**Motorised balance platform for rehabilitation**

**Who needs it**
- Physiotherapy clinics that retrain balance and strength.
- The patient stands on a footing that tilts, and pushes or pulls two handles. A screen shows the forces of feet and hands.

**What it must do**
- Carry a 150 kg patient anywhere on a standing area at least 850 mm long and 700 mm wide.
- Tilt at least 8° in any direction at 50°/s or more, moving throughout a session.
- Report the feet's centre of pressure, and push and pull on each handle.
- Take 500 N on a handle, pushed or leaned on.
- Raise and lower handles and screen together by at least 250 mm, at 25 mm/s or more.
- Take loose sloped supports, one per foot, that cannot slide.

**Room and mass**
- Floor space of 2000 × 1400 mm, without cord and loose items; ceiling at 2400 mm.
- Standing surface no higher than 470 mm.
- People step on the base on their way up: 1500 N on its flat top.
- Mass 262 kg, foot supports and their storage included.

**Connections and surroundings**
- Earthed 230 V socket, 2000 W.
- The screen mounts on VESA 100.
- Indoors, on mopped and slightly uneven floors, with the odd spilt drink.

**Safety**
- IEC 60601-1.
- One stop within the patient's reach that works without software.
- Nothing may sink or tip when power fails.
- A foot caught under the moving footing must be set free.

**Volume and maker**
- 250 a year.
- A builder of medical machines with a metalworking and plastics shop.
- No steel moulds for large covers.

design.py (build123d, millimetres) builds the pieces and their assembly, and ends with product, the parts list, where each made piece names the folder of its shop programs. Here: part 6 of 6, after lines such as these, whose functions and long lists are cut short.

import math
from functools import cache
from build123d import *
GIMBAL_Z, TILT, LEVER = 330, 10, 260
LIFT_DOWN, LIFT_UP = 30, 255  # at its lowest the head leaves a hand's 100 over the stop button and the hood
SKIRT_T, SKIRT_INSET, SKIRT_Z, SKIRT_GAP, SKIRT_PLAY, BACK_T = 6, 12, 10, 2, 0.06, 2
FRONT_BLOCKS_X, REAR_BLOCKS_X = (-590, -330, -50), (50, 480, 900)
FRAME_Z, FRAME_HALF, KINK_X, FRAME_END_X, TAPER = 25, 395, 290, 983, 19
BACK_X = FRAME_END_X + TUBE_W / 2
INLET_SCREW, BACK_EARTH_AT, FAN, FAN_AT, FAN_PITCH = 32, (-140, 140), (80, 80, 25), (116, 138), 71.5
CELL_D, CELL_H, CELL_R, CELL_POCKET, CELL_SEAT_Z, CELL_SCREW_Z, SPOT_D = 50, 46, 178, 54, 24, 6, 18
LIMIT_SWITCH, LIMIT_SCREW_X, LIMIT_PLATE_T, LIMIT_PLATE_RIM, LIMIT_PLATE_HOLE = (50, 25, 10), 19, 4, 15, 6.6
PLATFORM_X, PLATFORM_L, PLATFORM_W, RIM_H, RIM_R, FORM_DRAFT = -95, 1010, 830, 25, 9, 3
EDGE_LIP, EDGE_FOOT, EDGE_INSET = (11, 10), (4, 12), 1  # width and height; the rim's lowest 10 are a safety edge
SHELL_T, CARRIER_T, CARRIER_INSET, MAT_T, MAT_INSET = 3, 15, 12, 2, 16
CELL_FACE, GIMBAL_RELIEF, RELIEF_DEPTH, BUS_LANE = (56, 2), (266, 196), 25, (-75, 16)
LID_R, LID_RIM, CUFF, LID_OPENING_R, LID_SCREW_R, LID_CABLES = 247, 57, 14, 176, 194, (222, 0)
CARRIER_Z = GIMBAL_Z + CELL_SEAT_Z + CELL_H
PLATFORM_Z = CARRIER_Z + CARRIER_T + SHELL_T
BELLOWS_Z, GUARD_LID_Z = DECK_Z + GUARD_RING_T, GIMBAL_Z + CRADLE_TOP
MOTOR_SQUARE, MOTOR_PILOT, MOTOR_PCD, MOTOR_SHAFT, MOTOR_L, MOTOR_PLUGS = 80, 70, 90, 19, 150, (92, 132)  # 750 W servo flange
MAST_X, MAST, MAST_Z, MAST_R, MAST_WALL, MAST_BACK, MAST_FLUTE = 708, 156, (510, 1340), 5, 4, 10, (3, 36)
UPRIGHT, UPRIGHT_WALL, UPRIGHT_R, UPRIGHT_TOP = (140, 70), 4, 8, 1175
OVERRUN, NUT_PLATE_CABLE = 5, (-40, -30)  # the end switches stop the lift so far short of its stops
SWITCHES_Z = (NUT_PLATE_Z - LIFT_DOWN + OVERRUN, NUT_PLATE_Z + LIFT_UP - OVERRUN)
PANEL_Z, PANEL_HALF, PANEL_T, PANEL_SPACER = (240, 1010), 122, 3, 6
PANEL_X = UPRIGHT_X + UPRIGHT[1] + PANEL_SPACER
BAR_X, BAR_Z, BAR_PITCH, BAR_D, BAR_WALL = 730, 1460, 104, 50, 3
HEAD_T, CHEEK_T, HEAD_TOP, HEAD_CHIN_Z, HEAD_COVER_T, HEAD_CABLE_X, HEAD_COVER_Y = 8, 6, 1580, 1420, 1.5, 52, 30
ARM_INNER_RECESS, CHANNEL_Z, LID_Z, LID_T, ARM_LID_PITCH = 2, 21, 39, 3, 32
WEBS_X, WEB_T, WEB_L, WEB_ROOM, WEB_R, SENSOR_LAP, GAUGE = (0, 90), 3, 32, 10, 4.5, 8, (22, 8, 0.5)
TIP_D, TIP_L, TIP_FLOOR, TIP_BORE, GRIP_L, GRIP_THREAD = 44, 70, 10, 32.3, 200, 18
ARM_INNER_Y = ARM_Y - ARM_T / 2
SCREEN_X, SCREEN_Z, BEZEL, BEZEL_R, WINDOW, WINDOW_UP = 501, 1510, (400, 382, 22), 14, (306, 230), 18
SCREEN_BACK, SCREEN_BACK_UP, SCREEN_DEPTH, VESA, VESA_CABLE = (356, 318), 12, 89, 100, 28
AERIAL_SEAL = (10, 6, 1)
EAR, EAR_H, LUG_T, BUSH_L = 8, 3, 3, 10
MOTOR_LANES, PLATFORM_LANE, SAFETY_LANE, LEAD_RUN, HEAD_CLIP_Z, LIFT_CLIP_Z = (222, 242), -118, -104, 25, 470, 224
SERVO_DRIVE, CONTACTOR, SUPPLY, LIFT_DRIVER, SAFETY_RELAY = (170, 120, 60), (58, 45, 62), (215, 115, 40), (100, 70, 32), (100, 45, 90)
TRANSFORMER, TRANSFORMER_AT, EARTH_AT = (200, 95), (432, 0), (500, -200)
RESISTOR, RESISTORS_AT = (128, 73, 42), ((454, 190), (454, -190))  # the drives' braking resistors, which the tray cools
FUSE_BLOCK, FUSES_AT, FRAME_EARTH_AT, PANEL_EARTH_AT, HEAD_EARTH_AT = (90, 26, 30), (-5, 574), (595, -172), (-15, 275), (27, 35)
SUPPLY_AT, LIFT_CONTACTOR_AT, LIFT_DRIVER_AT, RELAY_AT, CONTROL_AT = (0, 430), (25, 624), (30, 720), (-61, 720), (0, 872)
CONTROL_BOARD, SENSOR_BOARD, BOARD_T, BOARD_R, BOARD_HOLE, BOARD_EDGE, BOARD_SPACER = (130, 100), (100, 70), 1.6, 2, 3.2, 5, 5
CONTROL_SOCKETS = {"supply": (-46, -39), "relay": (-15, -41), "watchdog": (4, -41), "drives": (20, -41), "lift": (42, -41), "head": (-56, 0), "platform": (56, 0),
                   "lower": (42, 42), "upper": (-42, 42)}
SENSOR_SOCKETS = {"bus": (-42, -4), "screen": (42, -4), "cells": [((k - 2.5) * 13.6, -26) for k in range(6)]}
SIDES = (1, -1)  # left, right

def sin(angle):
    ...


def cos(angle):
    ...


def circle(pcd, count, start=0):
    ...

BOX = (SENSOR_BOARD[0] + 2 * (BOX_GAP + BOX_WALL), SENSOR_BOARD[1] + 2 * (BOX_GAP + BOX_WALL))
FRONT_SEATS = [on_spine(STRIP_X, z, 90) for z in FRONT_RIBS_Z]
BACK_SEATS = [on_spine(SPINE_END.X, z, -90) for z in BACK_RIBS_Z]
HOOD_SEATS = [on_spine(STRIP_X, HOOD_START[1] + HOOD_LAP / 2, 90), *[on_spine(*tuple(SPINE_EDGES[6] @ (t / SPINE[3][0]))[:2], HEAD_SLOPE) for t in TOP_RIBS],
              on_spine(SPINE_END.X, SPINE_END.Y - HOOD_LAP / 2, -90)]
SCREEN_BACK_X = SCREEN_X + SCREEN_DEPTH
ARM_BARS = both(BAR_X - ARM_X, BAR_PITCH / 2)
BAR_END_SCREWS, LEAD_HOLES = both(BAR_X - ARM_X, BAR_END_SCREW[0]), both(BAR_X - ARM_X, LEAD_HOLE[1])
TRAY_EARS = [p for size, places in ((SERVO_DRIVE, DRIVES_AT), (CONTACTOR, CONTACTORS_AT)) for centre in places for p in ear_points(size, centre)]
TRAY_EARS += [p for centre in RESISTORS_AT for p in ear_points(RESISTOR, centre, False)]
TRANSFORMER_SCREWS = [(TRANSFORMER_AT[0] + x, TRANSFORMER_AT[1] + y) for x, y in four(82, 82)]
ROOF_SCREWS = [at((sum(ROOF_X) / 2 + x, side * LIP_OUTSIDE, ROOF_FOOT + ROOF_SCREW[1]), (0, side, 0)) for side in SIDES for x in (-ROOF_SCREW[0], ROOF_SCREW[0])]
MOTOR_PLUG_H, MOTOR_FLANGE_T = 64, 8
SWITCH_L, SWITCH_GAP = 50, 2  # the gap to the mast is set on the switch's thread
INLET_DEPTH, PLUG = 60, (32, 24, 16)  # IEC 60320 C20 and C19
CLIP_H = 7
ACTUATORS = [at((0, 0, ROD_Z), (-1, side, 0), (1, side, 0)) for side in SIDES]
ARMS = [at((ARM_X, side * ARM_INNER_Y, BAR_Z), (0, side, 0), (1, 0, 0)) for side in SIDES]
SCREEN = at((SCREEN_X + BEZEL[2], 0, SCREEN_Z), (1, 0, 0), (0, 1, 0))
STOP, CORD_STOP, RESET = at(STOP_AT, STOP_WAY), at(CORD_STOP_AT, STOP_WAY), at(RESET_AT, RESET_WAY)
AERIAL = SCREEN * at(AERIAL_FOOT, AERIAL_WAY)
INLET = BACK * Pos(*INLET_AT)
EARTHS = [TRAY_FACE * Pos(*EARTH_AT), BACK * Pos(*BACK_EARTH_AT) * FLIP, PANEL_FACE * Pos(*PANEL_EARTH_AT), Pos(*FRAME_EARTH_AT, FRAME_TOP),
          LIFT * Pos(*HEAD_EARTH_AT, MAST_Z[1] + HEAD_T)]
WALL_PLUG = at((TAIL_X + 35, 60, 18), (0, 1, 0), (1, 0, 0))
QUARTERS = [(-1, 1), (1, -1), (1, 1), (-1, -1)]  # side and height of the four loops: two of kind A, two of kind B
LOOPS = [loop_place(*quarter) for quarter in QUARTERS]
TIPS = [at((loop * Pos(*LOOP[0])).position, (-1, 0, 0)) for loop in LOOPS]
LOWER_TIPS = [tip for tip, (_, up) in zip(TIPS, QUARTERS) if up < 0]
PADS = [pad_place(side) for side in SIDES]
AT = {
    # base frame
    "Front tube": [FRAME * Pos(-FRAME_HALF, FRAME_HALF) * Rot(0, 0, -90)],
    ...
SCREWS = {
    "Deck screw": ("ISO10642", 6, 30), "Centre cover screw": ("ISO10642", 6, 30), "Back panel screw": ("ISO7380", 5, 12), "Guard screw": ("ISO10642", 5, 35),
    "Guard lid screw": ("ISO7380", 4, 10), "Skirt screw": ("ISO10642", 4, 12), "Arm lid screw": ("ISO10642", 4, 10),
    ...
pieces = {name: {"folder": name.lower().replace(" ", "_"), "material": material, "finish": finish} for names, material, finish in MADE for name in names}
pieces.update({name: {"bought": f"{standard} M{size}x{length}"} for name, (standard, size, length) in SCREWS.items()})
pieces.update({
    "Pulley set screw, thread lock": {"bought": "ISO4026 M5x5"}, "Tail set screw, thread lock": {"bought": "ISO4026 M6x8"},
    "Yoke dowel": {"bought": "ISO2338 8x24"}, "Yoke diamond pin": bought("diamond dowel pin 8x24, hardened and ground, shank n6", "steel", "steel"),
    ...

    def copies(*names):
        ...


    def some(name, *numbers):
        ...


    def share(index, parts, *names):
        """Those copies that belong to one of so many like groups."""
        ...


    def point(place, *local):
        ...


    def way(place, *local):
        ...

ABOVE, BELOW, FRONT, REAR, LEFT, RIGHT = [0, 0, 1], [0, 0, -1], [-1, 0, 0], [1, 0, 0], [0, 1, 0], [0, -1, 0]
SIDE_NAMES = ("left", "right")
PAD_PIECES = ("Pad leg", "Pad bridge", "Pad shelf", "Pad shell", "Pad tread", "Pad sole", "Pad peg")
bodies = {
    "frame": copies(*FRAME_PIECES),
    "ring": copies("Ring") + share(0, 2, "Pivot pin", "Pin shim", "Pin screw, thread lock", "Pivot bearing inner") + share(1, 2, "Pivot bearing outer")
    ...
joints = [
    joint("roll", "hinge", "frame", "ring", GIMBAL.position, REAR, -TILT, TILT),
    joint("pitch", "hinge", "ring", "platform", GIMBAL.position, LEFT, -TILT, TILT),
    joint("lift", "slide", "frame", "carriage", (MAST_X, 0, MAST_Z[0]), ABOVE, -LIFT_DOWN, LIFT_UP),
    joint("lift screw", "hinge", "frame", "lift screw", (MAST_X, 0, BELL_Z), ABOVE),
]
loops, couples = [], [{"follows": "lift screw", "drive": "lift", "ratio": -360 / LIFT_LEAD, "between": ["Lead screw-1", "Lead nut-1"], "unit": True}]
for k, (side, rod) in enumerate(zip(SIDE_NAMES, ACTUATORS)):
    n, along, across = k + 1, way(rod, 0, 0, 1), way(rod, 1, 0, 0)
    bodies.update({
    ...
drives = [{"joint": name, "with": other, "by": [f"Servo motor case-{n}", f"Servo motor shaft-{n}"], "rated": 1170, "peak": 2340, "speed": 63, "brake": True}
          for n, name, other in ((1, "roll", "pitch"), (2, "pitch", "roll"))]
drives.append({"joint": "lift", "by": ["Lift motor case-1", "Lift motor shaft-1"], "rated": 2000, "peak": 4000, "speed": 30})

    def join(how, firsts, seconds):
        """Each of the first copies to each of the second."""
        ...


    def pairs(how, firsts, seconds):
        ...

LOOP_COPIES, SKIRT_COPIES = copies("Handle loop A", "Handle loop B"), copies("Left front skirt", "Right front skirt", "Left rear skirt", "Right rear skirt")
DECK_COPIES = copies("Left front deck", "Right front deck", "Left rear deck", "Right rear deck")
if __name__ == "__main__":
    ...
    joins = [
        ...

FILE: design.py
        *join("glue", copies("Seam seal"), copies("Rear centre cover")),
        *pairs("glue", copies("Strip rib"), [c for c in copies("Left band", "Right band") for _ in FRONT_SEATS + BACK_SEATS + HOOD_SEATS]),
        *[j for other in ("Side panel", "Head panel") for j in pairs("glue", copies("Left band", "Right band"), copies(other))],
        *pairs("glue", copies("Shroud block"), 2 * copies("Left band") + 2 * copies("Right band")),
        ["Bezel-1", "Panel computer-1", "glue"],
        *pairs("glue", copies("Strain gauge"), some("Handle sensor", 1, 1, 2, 2)),
        *pairs("glue", copies("End cap"), some("Arm lid", 1, 1, 2, 2)),
        *pairs("glue", copies("Cable clip"), 5 * ["Cross tube-1"] + ["Carrier-1", "Upright-1", "Nut plate-1", "Upright-1", "Cross tube-1", "Ring-1"]),
        *[j for other in ("Pad sole", "Pad tread") for j in pairs("glue", copies("Pad shell"), copies(other))],
        *pairs("glue", copies("Pad peg"), some("Pad shell", 1, 1, 2, 2)),
        *pairs("rests", copies("Pad sole"), copies("Pad shelf")),
    ]

    # ==================================================================== order of assembly
    def put(those, source=ABOVE, travel=300):
        return [{"put": those, "from": source, "travel": travel}]

    def in_turn(those, source=ABOVE, travel=300):
        return [step for c in those for step in put([c], source, travel)]

    def place_of(copy):
        name, number = copy.rsplit("-", 1)
        return AT[name][int(number) - 1]

    def drive_in(those, travel=None, sense=1):
        """Each copy comes along its own axis; those with the same axis share a step."""
        by_way = {}
        for c in those:
            by_way.setdefault(tuple(round(v, 5) + 0.0 for v in way(place_of(c), 0, 0, sense)), []).append(c)
        return [step for source, alike in by_way.items() for step in put(alike, list(source), travel or SCREWS[alike[0].rsplit("-", 1)[0]][2] + 5)]

    def screw_in(*names):
        return [step for name in names for step in drive_in(copies(name))]

    def group(name, steps, source=ABOVE, travel=300):
        return [{"group": name, "steps": steps}] + put([f"@{name}"], source, travel)

    def bearing(name, n, source, travel=30):
        return put([f"{name} outer-{n}", f"{name} inner-{n}"], source, travel)

    def board_steps(k, board):
        return drive_in(share(k, 3, "Board spacer"), 20) + drive_in([board], 30) + drive_in(share(k, 3, "Board screw"))

    def pin_steps(k):
        return drive_in(share(k, 2, "Pin shim"), 10) + drive_in(share(k, 2, "Pivot pin"), 60) + drive_in(share(k, 2, "Pin screw, thread lock"))

    def actuator_steps(k):
        mine = lambda *names: share(k, 2, *names)
        out, back, across = (way(ACTUATORS[k], *v) for v in ((0, 0, 1), (0, 0, -1), (1, 0, 0)))
        motor = put(mine("Servo motor case", "Servo motor shaft")) + put(mine("Motor key"), across, 20) + put(mine("Motor pulley"), back, 50)
        motor += put(mine("Pulley set screw, thread lock"), across, 20)
        rod = put(mine("Ball screw", "Ball nut")) + put(mine("Screw slider"), out, 20) + drive_in(mine("Slider screw, thread lock"))
        housing = put(mine("Actuator housing")) + drive_in(mine("Fork bush"), 15)
        block = put(mine("Cardan block")) + put(mine("Block bush"), ABOVE, 35)
        steps = [
            *put(mine("Belt plate")), *bearing("Nut bearing", 2 * k + 1, out), *bearing("Nut bearing", 2 * k + 2, out), *put(mine("Nut sleeve"), back, 80),
            *put(mine("Sleeve nut"), out, 30), *group(f"{SIDE_NAMES[k]} housing", housing, out, 80), *drive_in(mine("Housing screw, thread lock")),
            *put(mine("Nut pulley"), back, 30), *group(f"{SIDE_NAMES[k]} rod", rod, back, 200), *drive_in(mine("Nut screw, thread lock")),
            *group(f"{SIDE_NAMES[k]} motor", motor, out, 60), *put(mine("Motor nut bar"), back, 50), *drive_in(mine("Motor screw, thread lock")),
            # The belts are endless: they are slipped on with the motor slid in, and tensioned before the motor's screws are tightened
            {"put": mine("Belt"), "in_place": "wound"},
            *put(mine("Belt cover"), back, 150), *drive_in(mine("Belt cover screw"), 70), *put(mine("Clevis"), back, 30),
            *group(f"{SIDE_NAMES[k]} block", block, out, 40), *drive_in(mine("Tail bolt"), 65), *drive_in(some("Link nut", 2 * k + 2), 20),
            *drive_in(mine("Tail set screw, thread lock"), 20),
        ]
        name = f"{SIDE_NAMES[k]} actuator"
        return [{"group": name, "steps": steps}, {"put": [f"@{name}"], "path": [way(ACTUATORS[k], 0, 0, -35), [0, 0, -150]]},
                *put(mine("Anchor cheek"), ABOVE, 50), *drive_in(mine("Anchor bolt"), 75), *drive_in(mine("Cheek screw, thread lock"))]

    def collar_steps(k):
        bushed = put(share(k, 2, "Rod collar")) + drive_in(share(k, 2, "Collar bush"), 30) + drive_in(share(k, 2, "Lug bush"), 15)
        return group(f"{SIDE_NAMES[k]} collar", bushed, BELOW, 70)

    def deck_steps(k):
        count = len(FRONT_BLOCKS_X)
        hanging, in_nose = range(k * count + 1, (k + 1) * count + 1), [4 * count + k + 1] * (k < 2)
        steps = put([DECK_COPIES[k]]) + drive_in(some("Skirt block", *hanging, *in_nose), 20) + drive_in(some("Skirt insert", *hanging), 15)
        return group(DECK_COPIES[k].rsplit("-", 1)[0], steps, (LEFT, RIGHT)[k % 2], 500)

    def arm_steps(k):
        mine, outward = lambda *names: share(k, 2, *names), (LEFT, RIGHT)[k]
        sensor = put(mine("Handle sensor")) + drive_in(mine("Strain gauge"), 20)
        arm = put(mine("Side arm")) + group(f"{SIDE_NAMES[k]} sensor", sensor, outward, 50) + drive_in(mine("Sensor screw, thread lock"))
        steps = group(f"{SIDE_NAMES[k]} arm", arm, outward, 40) + drive_in(mine("Arm screw, thread lock"), 60)
        steps += group(f"{SIDE_NAMES[k]} lid", put(mine("Arm lid")) + put(mine("End cap"), outward, 20), outward, 20) + drive_in(mine("Arm lid screw"))
        steps += group(f"{SIDE_NAMES[k]} hub", put(mine("Hub")) + drive_in(mine("Horn screw")), FRONT, 40)
        steps += drive_in(mine("Hub washer"), 100) + drive_in(mine("Hub screw, thread lock"), 170)
        steps += put(mine("Hub knob"), FRONT, 90) + drive_in(mine("Knob screw, thread lock"), 100)
        for q, (side, up) in enumerate(QUARTERS):
            if side == SIDES[k]:
                welded = put([LOOP_COPIES[q]]) + put(some("Tip boss", q + 1), FRONT, 80) + put(some("Saddle", q + 1), [0, 0, -up], 30)
                welded += [{"put": some("Rung", q + 1), "path": [way(LOOPS[q], 1.1, -92, 0), way(LOOPS[q], 0, 0, 60)]}]
                steps += group(f"loop {q + 1}", welded, [0, 0, up], 30) + drive_in(share(q, 4, "Saddle screw, thread lock"))
        return steps

    def earth_steps(n):
        return drive_in(some("Earth lug", n), 15) + drive_in(some("Earth screw", n)) + drive_in(copies("Earth nut")[n - 1:n], 15)

    TRAY_NUTS = copies("Clinch nut M4")[:len(TRAY_EARS + ROOF_SCREWS)] + copies("Clinch nut M5")[:len(TRANSFORMER_SCREWS)]
    PANEL_NUTS = [c for c in copies("Clinch nut M4", "Clinch nut M5") if c not in TRAY_NUTS]
    tray = [*put(copies("Tray")), *drive_in(TRAY_NUTS, 10), *put(copies("Transformer", "Servo drive", "Braking resistor", "Contactor")), *screw_in("Transformer screw"),
            *earth_steps(1), *drive_in(copies("Unit screw, thread lock")[:len(TRAY_EARS)]), *put(copies("Drip roof"), ABOVE, 120), *screw_in("Roof screw")]
    limit = [*put(copies("Limit plate")), *put(copies("Limit switch"), ABOVE, 20), *screw_in("Limit switch screw, thread lock")]
    back = [*put(copies("Back panel")), *put(copies("Mains inlet", "Fan"), FRONT, 20), *screw_in("Inlet screw", "Fan screw"), *earth_steps(2)]
    gimbal = [
        *put(copies("Yoke")), *put(copies("Tilt buffer"), BELOW, 20), *bearing("Pivot bearing", 1, REAR), *bearing("Pivot bearing", 2, FRONT),
        *group("ring", put(copies("Ring")) + bearing("Pivot bearing", 3, LEFT) + bearing("Pivot bearing", 4, RIGHT) + drive_in(["Cable clip-11"], 20), ABOVE, 80),
        *pin_steps(0),
        *group("cradle", put(copies("Cradle")) + put(copies("Shaft"), BELOW, 250) + put(copies("Shaft nut"), ABOVE, 220), BELOW, 200), *pin_steps(1),
        *put(copies("Shaft shim"), ABOVE, 20), *put(copies("Shaft plate"), ABOVE, 40), *screw_in("Shaft plate screw"),
        *put(copies("Shaft top washer"), ABOVE, 20), *screw_in("Shaft screw, thread lock"), *put(copies("Load cell"), ABOVE, 30), *drive_in(copies("Cell screw"), 60),
    ]
    spindle = [
        *put(copies("Lift housing")), *bearing("Lift bearing", 1, ABOVE), *put(copies("Lift buffer"), ABOVE, 20), *put(copies("Lead screw", "Lead nut"), ABOVE, 80),
        *put(copies("Lift spacer"), BELOW, 75), *bearing("Lift bearing", 2, BELOW, 70), *put(copies("Lift lock nut"), BELOW, 60),
    ]
    panel = [*put(copies("Control panel")), *drive_in(PANEL_NUTS, 10), *earth_steps(3),
        *put(copies("Power supply", "Fuse block", "Lift contactor", "Lift driver", "Safety relay"), REAR, 30), *drive_in(copies("Unit screw, thread lock")[len(TRAY_EARS):]),
        *board_steps(2, "Control board-1")]
    # The left rail's screws are at first only run in. With the mast on, they are tightened one by one as it is run along, below it and through its access holes.
    column = [
        *in_turn(copies("Column foot", "Upright", "Gusset", "Shelf"), ABOVE, 30), *put(copies("Rail pad", "Plain pad"), FRONT, 30), *put(copies("Guide rail"), FRONT, 30),
        *screw_in("Rail screw"), *put(copies("End switch"), FRONT, 60), *put(copies("End switch nut"), FRONT, 50),
        *put(copies("Lift motor case", "Lift motor shaft"), BELOW, 320), *screw_in("Lift motor screw"), *put(copies("Coupling"), ABOVE, 30),
        *group("spindle", spindle, ABOVE, 60), *screw_in("Lift housing screw"), *put(copies("Nut plate"), ABOVE, 700), *screw_in("Lead nut screw"),
        *drive_in(["Cable bush-1"], 15), *put(copies("Lift stop washer"), ABOVE, 20), *screw_in("Lift stop screw, thread lock"),
        *group("mast", put(copies("Mast")) + put(copies("Guide block"), REAR, 20) + screw_in("Block screw"), ABOVE, 700), *screw_in("Mast foot screw"),
        *drive_in(some("Cable clip", 7, 8, 9), 20), *put(copies("Panel spacer"), REAR, 20), *group("panel", panel, REAR, 30), *screw_in("Panel screw"),
    ]
    platform = [*put(copies("Carrier")), *board_steps(0, "Sensor board-1"), *put(copies("Board box"), BELOW, 40), *screw_in("Box screw"),
                *drive_in(["Cable clip-6"], 20), *put(copies("Platform cover"), ABOVE, 40), *put(copies("Safety edge"), BELOW, 30), *put(copies("Mat"), ABOVE, 20)]
    hood = [*put(copies("Hood")), *drive_in(copies("Stop button", "Cord stop", "Reset button"), 60), *drive_in(copies("Button nut"), 50)]

    def shroud_steps(k):
        mine, outward, inward = lambda *names: share(k, 2, *names), (LEFT, RIGHT)[k], (RIGHT, LEFT)[k]
        steps = put(copies(("Left band", "Right band")[k])) + put(mine("Shroud block", "Strip rib"), inward, 50) + drive_in(mine("Strip insert"), 10)
        return group(f"{SIDE_NAMES[k]} side", steps + put(mine("Side panel", "Head panel"), outward, 20), outward, 100) + drive_in(mine("Shroud screw"))

    head = [
        *put(copies("Head plate")), *put(copies("Head cheek"), ABOVE, 30), *put(copies("Head chin"), FRONT, 40), *put(copies("Screen plate"), FRONT, 30),
        *put(copies("Crossbar"), LEFT, 2 * ARM_INNER_Y), *drive_in(copies("Bar end") + copies("Cable bush")[1:], 15), *earth_steps(5),
    ]
    screen = [*put(copies("Screen back")), *drive_in(copies("Aerial seal"), 10), *drive_in(copies("Aerial"), 20), *drive_in(copies("Aerial nut"), 15),
              *put(copies("Panel computer"), FRONT, 100), *put(copies("Bezel"), FRONT, 40)]
    pads = [*put(["Pad bridge-1"]), *put(["Pad leg-1"], REAR, 30), *put(["Pad leg-2"], FRONT, 30), *drive_in(copies("Pad shelf"), 50)]
    for k, pad in enumerate(PADS):
        steps = put(share(k, 2, "Pad shell")) + drive_in(share(k, 2, "Pad tread"), 20) + drive_in(share(k, 2, "Pad peg"), 30, -1)
        pads += group(f"pad {k + 1}", steps + drive_in(share(k, 2, "Pad sole"), 30, -1), way(pad, 0, 0, 1), 40)
    guard = [*put(copies("Guard lid")), *drive_in(copies("Guard lid bush"), 15)]
    # The frame lies in a turnover jig until its tray, actuators, gimbal and limit switch are in.
    order = [
        *in_turn(copies("Front tube", "Side tube", "Taper tube", "Rear tube", "Cross tube", "Column cross tube", "Column seat"), ABOVE, 80),
        *put(copies("Foot boss", "Anchor tab"), ABOVE, 80),
        *put(copies("Chassis leg", "Post"), ABOVE, 30), *in_turn(copies("Chassis tube", "Seat plate"), ABOVE, 60),
        *put(copies("Front arm", "Rear arm", "Deck rail", "Taper rail"), ABOVE, 60),
        *put(copies("Skirt stay"), BELOW, 20), *drive_in(copies("Deck rivet nut", "Frame rivet nut"), 20), *earth_steps(4),
        *group("tray", tray, BELOW, 140), *screw_in("Tray screw"), *actuator_steps(0), *actuator_steps(1),
        *put(copies("Foot nut"), BELOW, 20), *put(copies("Foot"), BELOW, 70), *group("back", back, REAR, 80), *screw_in("Back panel screw"),
        {"put": some("Cable clip", 1, 2, 3, 4, 5, 10), "path": [[0, 0, 15], [-55, 0, 0], [0, 0, 150]]},
        *put(copies("Front centre cover", "Rear centre cover", "Yoke dowel", "Yoke diamond pin"), ABOVE, 200), *screw_in("Centre cover screw"),
        *put(["Seam seal-1"], LEFT, 20), *put(["Seam seal-2"], RIGHT, 20),
        *put(copies("Guard ring", "Rear cowl"), ABOVE, 30), *screw_in("Guard screw"), *put(copies("Guard bellows"), ABOVE, 30),
        *group("gimbal", gimbal, ABOVE, 380), *drive_in(copies("Yoke screw"), 200),
        *collar_steps(1), *collar_steps(0), *drive_in(copies("Knuckle bolt"), 45), *drive_in(some("Link nut", 1, 3), 20),
        *put(copies("Tilt dome"), BELOW, 30), *screw_in("Shaft foot screw, thread lock"), *group("limit", limit, BELOW, 30), *screw_in("Limit plate screw, thread lock"),
        *group("guard lid", guard, ABOVE, 60), *screw_in("Guard lid screw"),
        *group("column", column, ABOVE, 130), *screw_in("Column bolt"), *[step for k in range(4) for step in deck_steps(k)], *screw_in("Deck screw"),
        *put(SKIRT_COPIES[::2], LEFT, 40), *put(SKIRT_COPIES[1::2], RIGHT, 40), *screw_in("Skirt screw"),
        *group("top plate", platform, ABOVE, 60), *screw_in("Carrier screw"), *put(copies("Mat plug"), ABOVE, 20),
        *group("hood", hood, ABOVE, 450), *shroud_steps(0), *shroud_steps(1), *put(copies("Back strip"), REAR, 20), *put(copies("Front strip"), FRONT, 30),
        *screw_in("Strip screw"),
        *group("head", head, ABOVE, 30), *screw_in("Head screw"), *board_steps(1, "Sensor board-2"), *group("screen", screen, FRONT, 30), *screw_in("Screen screw"),
        *arm_steps(0), *arm_steps(1), *put(copies("Head cover"), REAR, 220), *screw_in("Head cover screw"), *drive_in(copies("Grip"), 70),
        *screw_in("Grip screw, thread lock"),
        *put(copies("Cord connector", "Cord plug"), REAR, 40), *group("pads", pads),
    ]

    # ==================================================================== cables
    # Rails
    #   230 V, 9 A: plug, cord, inlet with switch and breaker, isolating transformer; the cord's earth goes to studs on the back panel, tray, frame, control panel and head.
    #   230 V isolated, 7 A: transformer, two contactors in series, both servo drives (15 A peak each, on 1.5 mm2).
    #   24 V, 20 A: power supply, fed from the transformer, to the fuse block; from it the lift contactor and lift driver (20 A; 30 A peak, on 2.5 mm2),
    #     control board (5 A), safety relay (2 A), fan (1 A).
    #   24 V, 3 A: control board J1, and from its J2 and J3 the two sensor boards; the panel computer hangs on the head board's J8. Each board makes its own 5 V.
    # Drivers and inputs
    #   Servo motors and their brakes: power output and brake output of their drive, by the power cable, which also earths them.
    #   Braking resistors: the braking chopper of their drive (8 A peak), by their own lead; their thermal switch goes to an input that stops the drive.
    #   Encoders: the drive's feedback input, by the encoder cable.
    #   Lift motor and its encoder: lift driver, by the lift cable. Drives and lift driver: CAN from control board J4 and J8.
    #   Six load cells, each on its own channel: platform sensor board J2 to J7. That board also senses the tilt, which is compared with the encoders.
    #   The handles' four strain gauges, each on its own channel: head sensor board J3 to J6. A handle's two readings are added.
    # Safety relay: it drops all three contactors and the drives' and lift driver's enable, and the brakes then close. These open it, with no help from the controller:
    #   Stop button and, in series with it, the cord stop, on two channels.
    #   Watchdog: two contacts on control board J9. They open 10 ms after the controller stops pulsing, as it does when a drive, an encoder and the tilt sensor disagree.
    #   Limit switch under the tilt dome, by its own cable, at 10.5 degrees in any direction.
    #   End switches of the lift: control board J5 and J6, and by bare copper on to J7.
    #   Safety edge, by its own cable: the controller, told by J7, at once turns the platform back to level, and the relay opens 0.5 s later.
    #   Reset button: the relay's reset input, in series with the contactors' mirror contacts. While it is held it bridges limit and end switches, for creeping off them.
    #   The relay's two signal outputs: control board J7.
    def cable(d, colour, *runs):
        """Through runs of (body, point, point, ...)."""
        stations = [(body, Vector(*p)) for body, *points in runs for p in points]
        legs = [(b[1] - a[1]).normalized() for a, b in zip(stations, stations[1:])]
        ways = [(before + after).normalized() for before, after in zip(legs[:1] + legs, legs + legs[-1:])]
        return {"d": d, "finish": f"{colour} rubber", "through": [[body, list(p), list(heading)] for (body, p), heading in zip(stations, ways)]}

    def fixed(d, colour, *points):
        return cable(d, colour, ("frame", *points))

    def trunk(side, lane):
        """From the tray, past the column's foot and up behind the control panel."""
        y, z = side * (130 + 9 * (lane % 3)), 112 + 12 * (lane // 3)
        return [(600, y, z), (860, y, z), (925 + 9 * lane, side * 105, z + 12), (935 + 9 * lane, side * 52, 180), (935 + 9 * lane, side * 50, 250)]

    def riser(side, lane, top):
        """On up beside the power supply."""
        return [(950 + 8 * lane, side * 50, 310), (955 + 7 * lane, side * 82, 400), (955 + 7 * lane, side * 82, top)]

    def through_clip(number, aside=0):
        return [point(AT["Cable clip"][number - 1], x, aside, CLIP_H) for x in (-10, 10)]

    def on_lug(number, x, y):
        return point(EARTHS[number - 1], x, y, LUG_T / 2 + 0.5)

    def to_board(socket):
        """Onto a socket of the control board, from behind."""
        return [point(AT["Control board"][0], *CONTROL_SOCKETS[socket], z) for z in (45, BOARD_T)]

    def to_platform_board(x, y):
        """Through the box's notch, and onto a socket."""
        return [point(AT["Sensor board"][0], x, *p) for p in ((-BOX[1] / 2 - LEAD_RUN - 10, CLIP_H), (-BOX[1] / 2, CLIP_H), (y, BOARD_T + 1))]

    def to_head_board(x, y):
        return [point(AT["Sensor board"][1], x, y, z) for z in (22, BOARD_T)]

    def to_safety_relay(k):
        """From the clip on the cross tube, past the transformer and up to the relay's foot."""
        clip = [(x, y + 3.4 * (0.5 - k), z) for x, y, z in through_clip(10)]
        return [*clip, (320, -107 - 4 * k, 98), (420, -111 - 4 * k, 104), (545, -142 - 5 * k, 128), *trunk(-1, 4 + k), *riser(-1, 2 + k, 590),
                (969 + 7 * k, -74, 640), (969 + 7 * k, -72, DRIVER_FOOT)]

    UNIT_X = PANEL_X + PANEL_T + 18
    SUPPLY_TOP, DRIVER_FOOT, DRIVER_TOP = SUPPLY_AT[1] + SUPPLY[0] / 2, LIFT_DRIVER_AT[1] - LIFT_DRIVER[0] / 2, LIFT_DRIVER_AT[1] + LIFT_DRIVER[0] / 2
    FUSES_FOOT, FUSES_TOP = (FUSES_AT[1] + sense * FUSE_BLOCK[1] / 2 for sense in (-1, 1))
    CUTOFF_FOOT, CUTOFF_TOP = (LIFT_CONTACTOR_AT[1] + sense * CONTACTOR[1] / 2 for sense in (-1, 1))
    DRIVE_TOP, RESISTOR_TOP, CONTACTOR_TOP, TRANSFORMER_TOP = (FRAME_Z + h for h in (SERVO_DRIVE[2], RESISTOR[2], CONTACTOR[2], TRANSFORMER[1]))
    EDGE_END = [centre + (PLATFORM_W / 2 - EDGE_INSET - EDGE_LIP[0]) * part for centre, part in ((PLATFORM_X + (PLATFORM_L - PLATFORM_W) / 2, cos(12)), (0, -sin(12)))]
    INLET_BACK, RELAY_BACK = BACK_X - INLET_DEPTH, PANEL_X + PANEL_T + SAFETY_RELAY[2]
    cables = [
        fixed(9, "black", point(INLET, 0, -10, BACK_T + 33), (1070, -205, 110), (1125, -195, 70), (1140, -150, 15), (1105, -70, 6), (1067, 0, 14),
              point(WALL_PLUG, 0, 0, 0)),
        fixed(8, "black", (INLET_BACK, -220, 120), (915, -228, 118), (860, -228, 112), (700, -185, 105), (560, -150, 105), (510, -105, 92), (491, -81, 85)),
        fixed(4, "green", (INLET_BACK, -222, 105), (915, -226, 103), (860, -220, 100), (700, -205, 96), (560, -200, 96), (520, -200, 70),
              (EARTH_AT[0] + 7, EARTH_AT[1], FRAME_Z + 2)),
        fixed(4, "green", (INLET_BACK, -195, 105), (932, -188, 108), (935, -168, 122), (975, -160, 138), on_lug(2, -7, 0)),
        fixed(4, "green", on_lug(1, 0, 7), (506, -184, 45), (522, -176, 80), (550, -172, 96), (574, -172, 93), on_lug(4, -7, 0)),
        fixed(4, "green", on_lug(4, 7, 0), (625, -168, 91), (860, -142, 94), (935, -130, 102), (965, -100, 112), (960, -35, 150), (928, -16, 215), (914, -15, 250),
              on_lug(3, 0, -7)),
        fixed(3, "red", (UNIT_X, -45, FUSES_FOOT), (UNIT_X, -50, 549), (UNIT_X, -63, 540), (UNIT_X + 2, -65, 515), (UNIT_X + 8, -64, 335), (UNIT_X + 8, -40, 285),
              (975, 10, 215), (988, 50, 172), point(AT["Fan"][0], -FAN[0] / 2, 25, -FAN[2] / 2)),
        fixed(7, "black", (385, 45, TRANSFORMER_TOP), (375, 45, 140), (315, 45, 138), (282, 45, 112), (280, 45, CONTACTOR_TOP)),
        fixed(7, "black", (245, 45, CONTACTOR_TOP), (245, 40, 110), (245, 0, 128), (245, -40, 110), (245, -45, CONTACTOR_TOP)),
        fixed(7, "black", (280, -55, CONTACTOR_TOP), (280, -60, 112), (290, -105, 132), (300, -150, 110), (300, -155, DRIVE_TOP)),
        fixed(7, "black", (280, -35, CONTACTOR_TOP), (282, -30, 115), (290, 10, 140), (296, 105, 136), (300, 150, 110), (300, 155, DRIVE_TOP)),
        fixed(7, "black", (491, 81, 85), (510, 105, 92), (555, 132, 110), *trunk(1, 0)[:3], (928, 40, 180), (UNIT_X, 30, 260),
              (UNIT_X, 30, SUPPLY_AT[1] - SUPPLY[0] / 2)),
        fixed(7, "red", (UNIT_X, 25, SUPPLY_TOP), (UNIT_X, 25, FUSES_FOOT)),
        fixed(7, "red", (UNIT_X, 25, FUSES_TOP), (UNIT_X, 25, CUTOFF_FOOT)),
        fixed(7, "red", (UNIT_X, 15, CUTOFF_TOP), (UNIT_X, 15, DRIVER_FOOT)),
        fixed(4, "red", (UNIT_X, -44, FUSES_TOP), (UNIT_X, -44, DRIVER_FOOT)),
        fixed(5, "red", (UNIT_X, -22, FUSES_TOP), (UNIT_X + 10, -22, 740), (950, -32, 795), *to_board("supply")),
        fixed(4, "grey", (UNIT_X, 55, DRIVER_TOP), (UNIT_X + 6, 55, 792), (952, 48, 815), *to_board("lift")),
        fixed(5, "grey", (RELAY_BACK - 35, -50, DRIVER_TOP), (RELAY_BACK - 33, -45, 792), (966, -22, 818), *to_board("relay")),
        fixed(4, "yellow", (RELAY_BACK - 45, -44, DRIVER_TOP), (RELAY_BACK - 42, -38, 788), (960, -4, 812), *to_board("watchdog")),
        fixed(3, "yellow", point(AT["Limit switch"][0], LIMIT_SWITCH[0] / 2, 0, 4), (45, -2, 25), (80, -30, 25), (112, -58, 28), (132, -84, 40), (143, -98, 62),
              (152, -102, 86), *to_safety_relay(0)),
        fixed(4, "yellow", (RELAY_BACK - 60, -38.5, 750), (RELAY_BACK - 62, -12, 756), (UNIT_X, -5, 756)),
        fixed(4, "yellow", (RELAY_BACK - 40, -38.5, 685), (RELAY_BACK - 40, -15, 680), (RELAY_BACK - 40, 2, 664), (RELAY_BACK - 40, 5, CUTOFF_TOP)),
        fixed(8, "black", (UNIT_X, 60, DRIVER_FOOT), (UNIT_X + 2, 66, 640), (UNIT_X + 8, 72, 530), (UNIT_X + 12, 72, 350), (UNIT_X + 10, 76, 262), (912, 85, 228),
              *through_clip(9), (775, 88, LIFT_CLIP_Z), (735, 70, LIFT_CLIP_Z), (MAST_X + 14, 28, LIFT_CLIP_Z)),
        fixed(5, "grey", (385, 160, DRIVE_TOP), (390, 160, 108), (440, 152, 118), *trunk(1, 1), *riser(1, 1, 770), (975, 45, 817), *to_board("drives")),
        fixed(5, "grey", (360, 150, DRIVE_TOP), (358, 145, 110), (350, 105, 130), (345, 0, 138), (350, -105, 130), (358, -145, 110), (360, -150, DRIVE_TOP)),
        fixed(5, "yellow", (385, -160, DRIVE_TOP), (390, -160, 108), (440, -152, 118), *trunk(-1, 1), *riser(-1, 1, 590), (965, -55, 640), (965, -50, DRIVER_FOOT)),
        fixed(5, "yellow", (385, 185, DRIVE_TOP), (390, 185, 108), (440, 170, 118), *trunk(1, 2), *riser(1, 2, 520), (978, 20, 575), (980, -42, 630),
              (980, -50, DRIVER_FOOT)),
        fixed(4, "yellow", (262, -62, CONTACTOR_TOP), (265, -66, 108), (320, -112, 118), (440, -135, 122), *trunk(-1, 0), *riser(-1, 0, 590), (950, -55, 640),
              (950, -50, DRIVER_FOOT)),
        fixed(4, "yellow", (262, 30, CONTACTOR_TOP), (262, 26, 103), (262, 0, 114), (262, -26, 103), (262, -30, CONTACTOR_TOP)),
        fixed(5, "yellow", point(STOP, 0, 0, -48), point(STOP, 0, 0, -66), (600, 85, 1085), (640, 100, 1085), (880, 100, 1075), (955, 80, 1050), (985, 30, 990),
              (988, -45, 840), (RELAY_BACK - 12, -50, DRIVER_TOP)),
        fixed(3, "yellow", *[point(Pos(0, y) * STOP, 0, 0, z) for y, z in ((-8, -48), (-14, -62), (-40, -72), (-66, -62), (-72, -48))]),
        fixed(4, "yellow", point(RESET, 0, 0, -40), point(RESET, 0, 0, -55), (962, 30, 1150), (978, -10, 1080), (980, -52, 990), (978, -54, 840),
              (RELAY_BACK - 22, -54, DRIVER_TOP)),
    ]
    for side, z, socket in zip(SIDES, SWITCHES_Z, ("lower", "upper")):
        tail = MAST_X + MAST / 2 + SWITCH_GAP + SWITCH_L
        cables.append(fixed(4, "grey", (tail, 0, z), (tail + 14, 0, z + 3), (tail + 30, side * 10, z + 35), (tail + 30, side * 20, UPRIGHT_TOP),
                            (900, side * 20, UPRIGHT_TOP + 28),
                            (945, side * 20, UPRIGHT_TOP - 10), (965, side * 40, 1010), (968, side * 42, 937), *to_board(socket)))
    for side, name, motor in zip(SIDES, SIDE_NAMES, AT["Servo motor case"]):
        for k, (d, colour) in enumerate(((8, "orange"), (6, "grey"))):
            (x, y, z), lane = point(motor, 0, MOTOR_PLUG_H, MOTOR_PLUGS[k]), side * MOTOR_LANES[k]
            cables.append(cable(d, colour, (f"{name} actuator", (x, y, z), (x + 3, y, z + 14), (x + 30, y, z + 32)),
                                ("frame", (0, lane + side * 63, 150), (110, lane + side * 20, 104), *through_clip(2 + k - side), (228, lane, 104), (265, lane, 124),
                                 (300, lane, 110), (305, lane, DRIVE_TOP))))
    # The cells' leads leave at their feet, run round the cradle under the guard's lid, and rise through its grommet.
    for k, turn in enumerate((-60, -120, 0, 180, 120, 60)):
        sense, z = math.copysign(1, turn), GUARD_LID_Z - 20 - 5 * (k % 3)
        start = [(r * cos(turn), r * sin(turn), GIMBAL_Z + CELL_SEAT_Z + 5) for r in (CELL_R + CELL_D / 2, CELL_R + CELL_D / 2 + 8)]
        round_the_rim = [(226 * cos(a), sense * 226 * sin(a), z) for a in range(abs(turn) - 12, 10, -18)]
        x, y = (centre + offset for centre, offset in zip(LID_CABLES, circle(12, 6)[(5, 4, 3, 2, 1, 0)[k]]))
        rise = [(x, y, GUARD_LID_Z - 8), (x, y, GUARD_LID_Z + 8), (x + 10, 1.5 * y, CARRIER_Z - 4)]
        cables.append(cable(4, "grey", ("platform", *start[:1 if turn == 0 else 2], *round_the_rim, *rise, *to_platform_board(*SENSOR_SOCKETS["cells"][k]))))
    cables += [
        cable(5, "grey", ("platform", *to_platform_board(*SENSOR_SOCKETS["bus"])[::-1], (240, -45, 386), (228, -68, 383), (205, BUS_LANE[0], 383),
                          (140, BUS_LANE[0], 384), (74, -74, 384), (52, -70, 362)),
              ("ring", *through_clip(11, -1.5)),
              ("frame", (70, -82, 258), (116, -108, 205), (116, -108, 160), (130, -114, 112), *through_clip(5), (420, -122, 100), (545, -135, 126),
               *trunk(-1, 3)[:4],
               (975, 10, 240), *riser(1, 3, 787), (985, 60, 857), *to_board("platform"))),
        # The safety edge's cable is tied along the platform's.
        cable(3, "yellow", ("platform", (EDGE_END[0], EDGE_END[1], 388), (EDGE_END[0] - 20, EDGE_END[1], 387), (260, -82, 386), (205, BUS_LANE[0] - 4.5, 383),
                            (140, BUS_LANE[0] - 4.5, 384), (74, -79, 384), (50, -75, 362)),
              ("ring", *through_clip(11, 2.5)),
              ("frame", (74, -79, 258), (119, -104, 205), (119, -104, 160), (132, -108, 112), *to_safety_relay(1))),
        cable(7, "grey", ("frame", *to_board("head")[::-1], (975, -75, 847), (980, -88, 787), (980, -88, 400), (950, -95, 262), (905, -100, 224), (862, -96, 232),
                          (849, -90, 290), *through_clip(7),
                          (832, -94, 520), (796, -104, 530), (768, -104, 480), (750, -104, 300), (710, -104, 260), (675, -104, 300)),
              ("carriage", (668, -108, 450), (668, -98, 482), *through_clip(8), (668, -37, 491), (MAST_X + NUT_PLATE_CABLE[0], NUT_PLATE_CABLE[1], MAST_Z[0]),
               (668, -30, 1150), (MAST_X + HEAD_CABLE_X, 0, 1300),
               (MAST_X + HEAD_CABLE_X, 0, 1345), (750, -6, 1364), (715, -28, 1372), (688, -39, 1384), *to_head_board(*SENSOR_SOCKETS["bus"]))),
        # The head's earth wire is tied along the head cable.
        cable(4, "green", ("frame", on_lug(3, -7, 0), (914, -34, 262), (918, -48, 240), (912, -80, 216), (890, -104, 215), (862, -104, 228), (849, -97, 290),
                           (847, -86, 470),
                           (832, -101, 520), (796, -111, 530), (768, -111, 480), (750, -111, 300), (710, -111, 260), (682, -111, 300)),
              ("carriage", (676, -108, 450), (676, -98, 482), (677, -66, 490), (675, -38, 491), (674, -30, MAST_Z[0]), (674, -30, 1150), (766, 0, 1300), (766, 0, 1345),
               (764, 8, 1365),
               (753, 28, 1362), on_lug(5, 7, 0))),
        cable(2, "black", ("carriage", point(AERIAL, 0, 0, AERIAL_SEAL[2] - 9), point(AERIAL, 0, 0, -22), point(SCREEN, -150, 120, 28), point(SCREEN, -138, 72, 28),
                           point(SCREEN, -120, 65, 28))),
        cable(6, "grey", ("carriage", *to_head_board(*SENSOR_SOCKETS["screen"])[::-1], (640, 8, 1452), (612, 0, SCREEN_Z - VESA / 2),
                          (SCREEN_BACK_X - SHELL_T, 0, SCREEN_Z - VESA / 2))),
    ]
    for side, (x, _) in zip(SIDES, RESISTORS_AT):
        y = side * MOTOR_LANES[0]
        cables.append(fixed(6, "white", (385, y, DRIVE_TOP), (387, y, 100), (416, y, 122), (x - 3, y, 96), (x, y, RESISTOR_TOP)))
    for k, gauge in enumerate(AT["Strain gauge"]):
        side, arm, (x, y) = SIDES[k // 2], ARMS[k // 2], LEAD_HOLES[k % 2]
        z = point(arm, *ARM_BARS[k % 2], 0)[2]
        in_arm = [point(gauge, 0, 0, GAUGE[2]), *[point(arm, x + dx, y, height) for dx, height in ((-36, 27), (-12, 28), (0, CHANNEL_Z - 3), (0, 0), (0, -20))]]
        socket = SENSOR_SOCKETS["cells"][round(2.5 + side * (1.5 if z > BAR_Z else 0.5))]
        cables.append(cable(3, "grey", ("carriage", *in_arm, (BAR_X - 5, side * 30, z), (BAR_X - 14, side * 6, z), (BAR_X - 28, side * 2, z), (BAR_X - 44, side * 8, z - 14),
                                        *to_head_board(*socket))))

    product = {
        "name": "robotic rehabilitation balance platform with a two-axis tilting force plate and lifting handles",
        "yearly": 250,
        "pieces": pieces, "bodies": bodies, "joins": joins, "joints": joints, "loops": loops, "couples": couples, "drives": drives, "cables": cables, "order": order,
        "slings": [["Guard bellows-1", "frame", "platform"]],
        "stops": [{"joint": "lift", "at": -LIFT_DOWN, "between": ["Lead nut-1", "Lift buffer-1"]},
                  {"joint": "lift", "at": LIFT_UP, "between": ["Lead nut-1", "Lift stop washer-1"]}],
        "tools": [{"on": "Mat-1", "at": [PLATFORM_X, 0, PLATFORM_Z + MAT_T], "payload_kg": 150}],
        "carries": [{"on": ["Mat-1"], "newtons": 1500}],
        "beside": copies(*PAD_PIECES),
        "show": [{"move": {"lift": 165}, "seconds": 1.5}]
        + [{"move": {"roll": round(TILT * cos(turn), 1), "pitch": round(TILT * sin(turn), 1)}, "seconds": 0.35, "steady": True} for turn in range(0, 361, 45)]
        + [{"move": {"roll": 0, "pitch": 0, "lift": 0}, "seconds": 1.5}],
        "spec": {"grams": 262000, "volts": 230, "watts": 2000, "mates": [["Screen plate-1", "VESA 100"]], "loads": [
            {"on": "Mat-1", "newtons": 1500, "way": BELOW, "at": [-520, 100, PLATFORM_Z + MAT_T]},
            {"on": "Tip boss-1", "newtons": 500, "way": REAR, "at": point(TIPS[0], 0, 0, 0)},
            {"on": "Grip-1", "newtons": 500, "way": BELOW, "at": point(LOWER_TIPS[0], 0, 0, GRIP_L / 2)}]},
    }
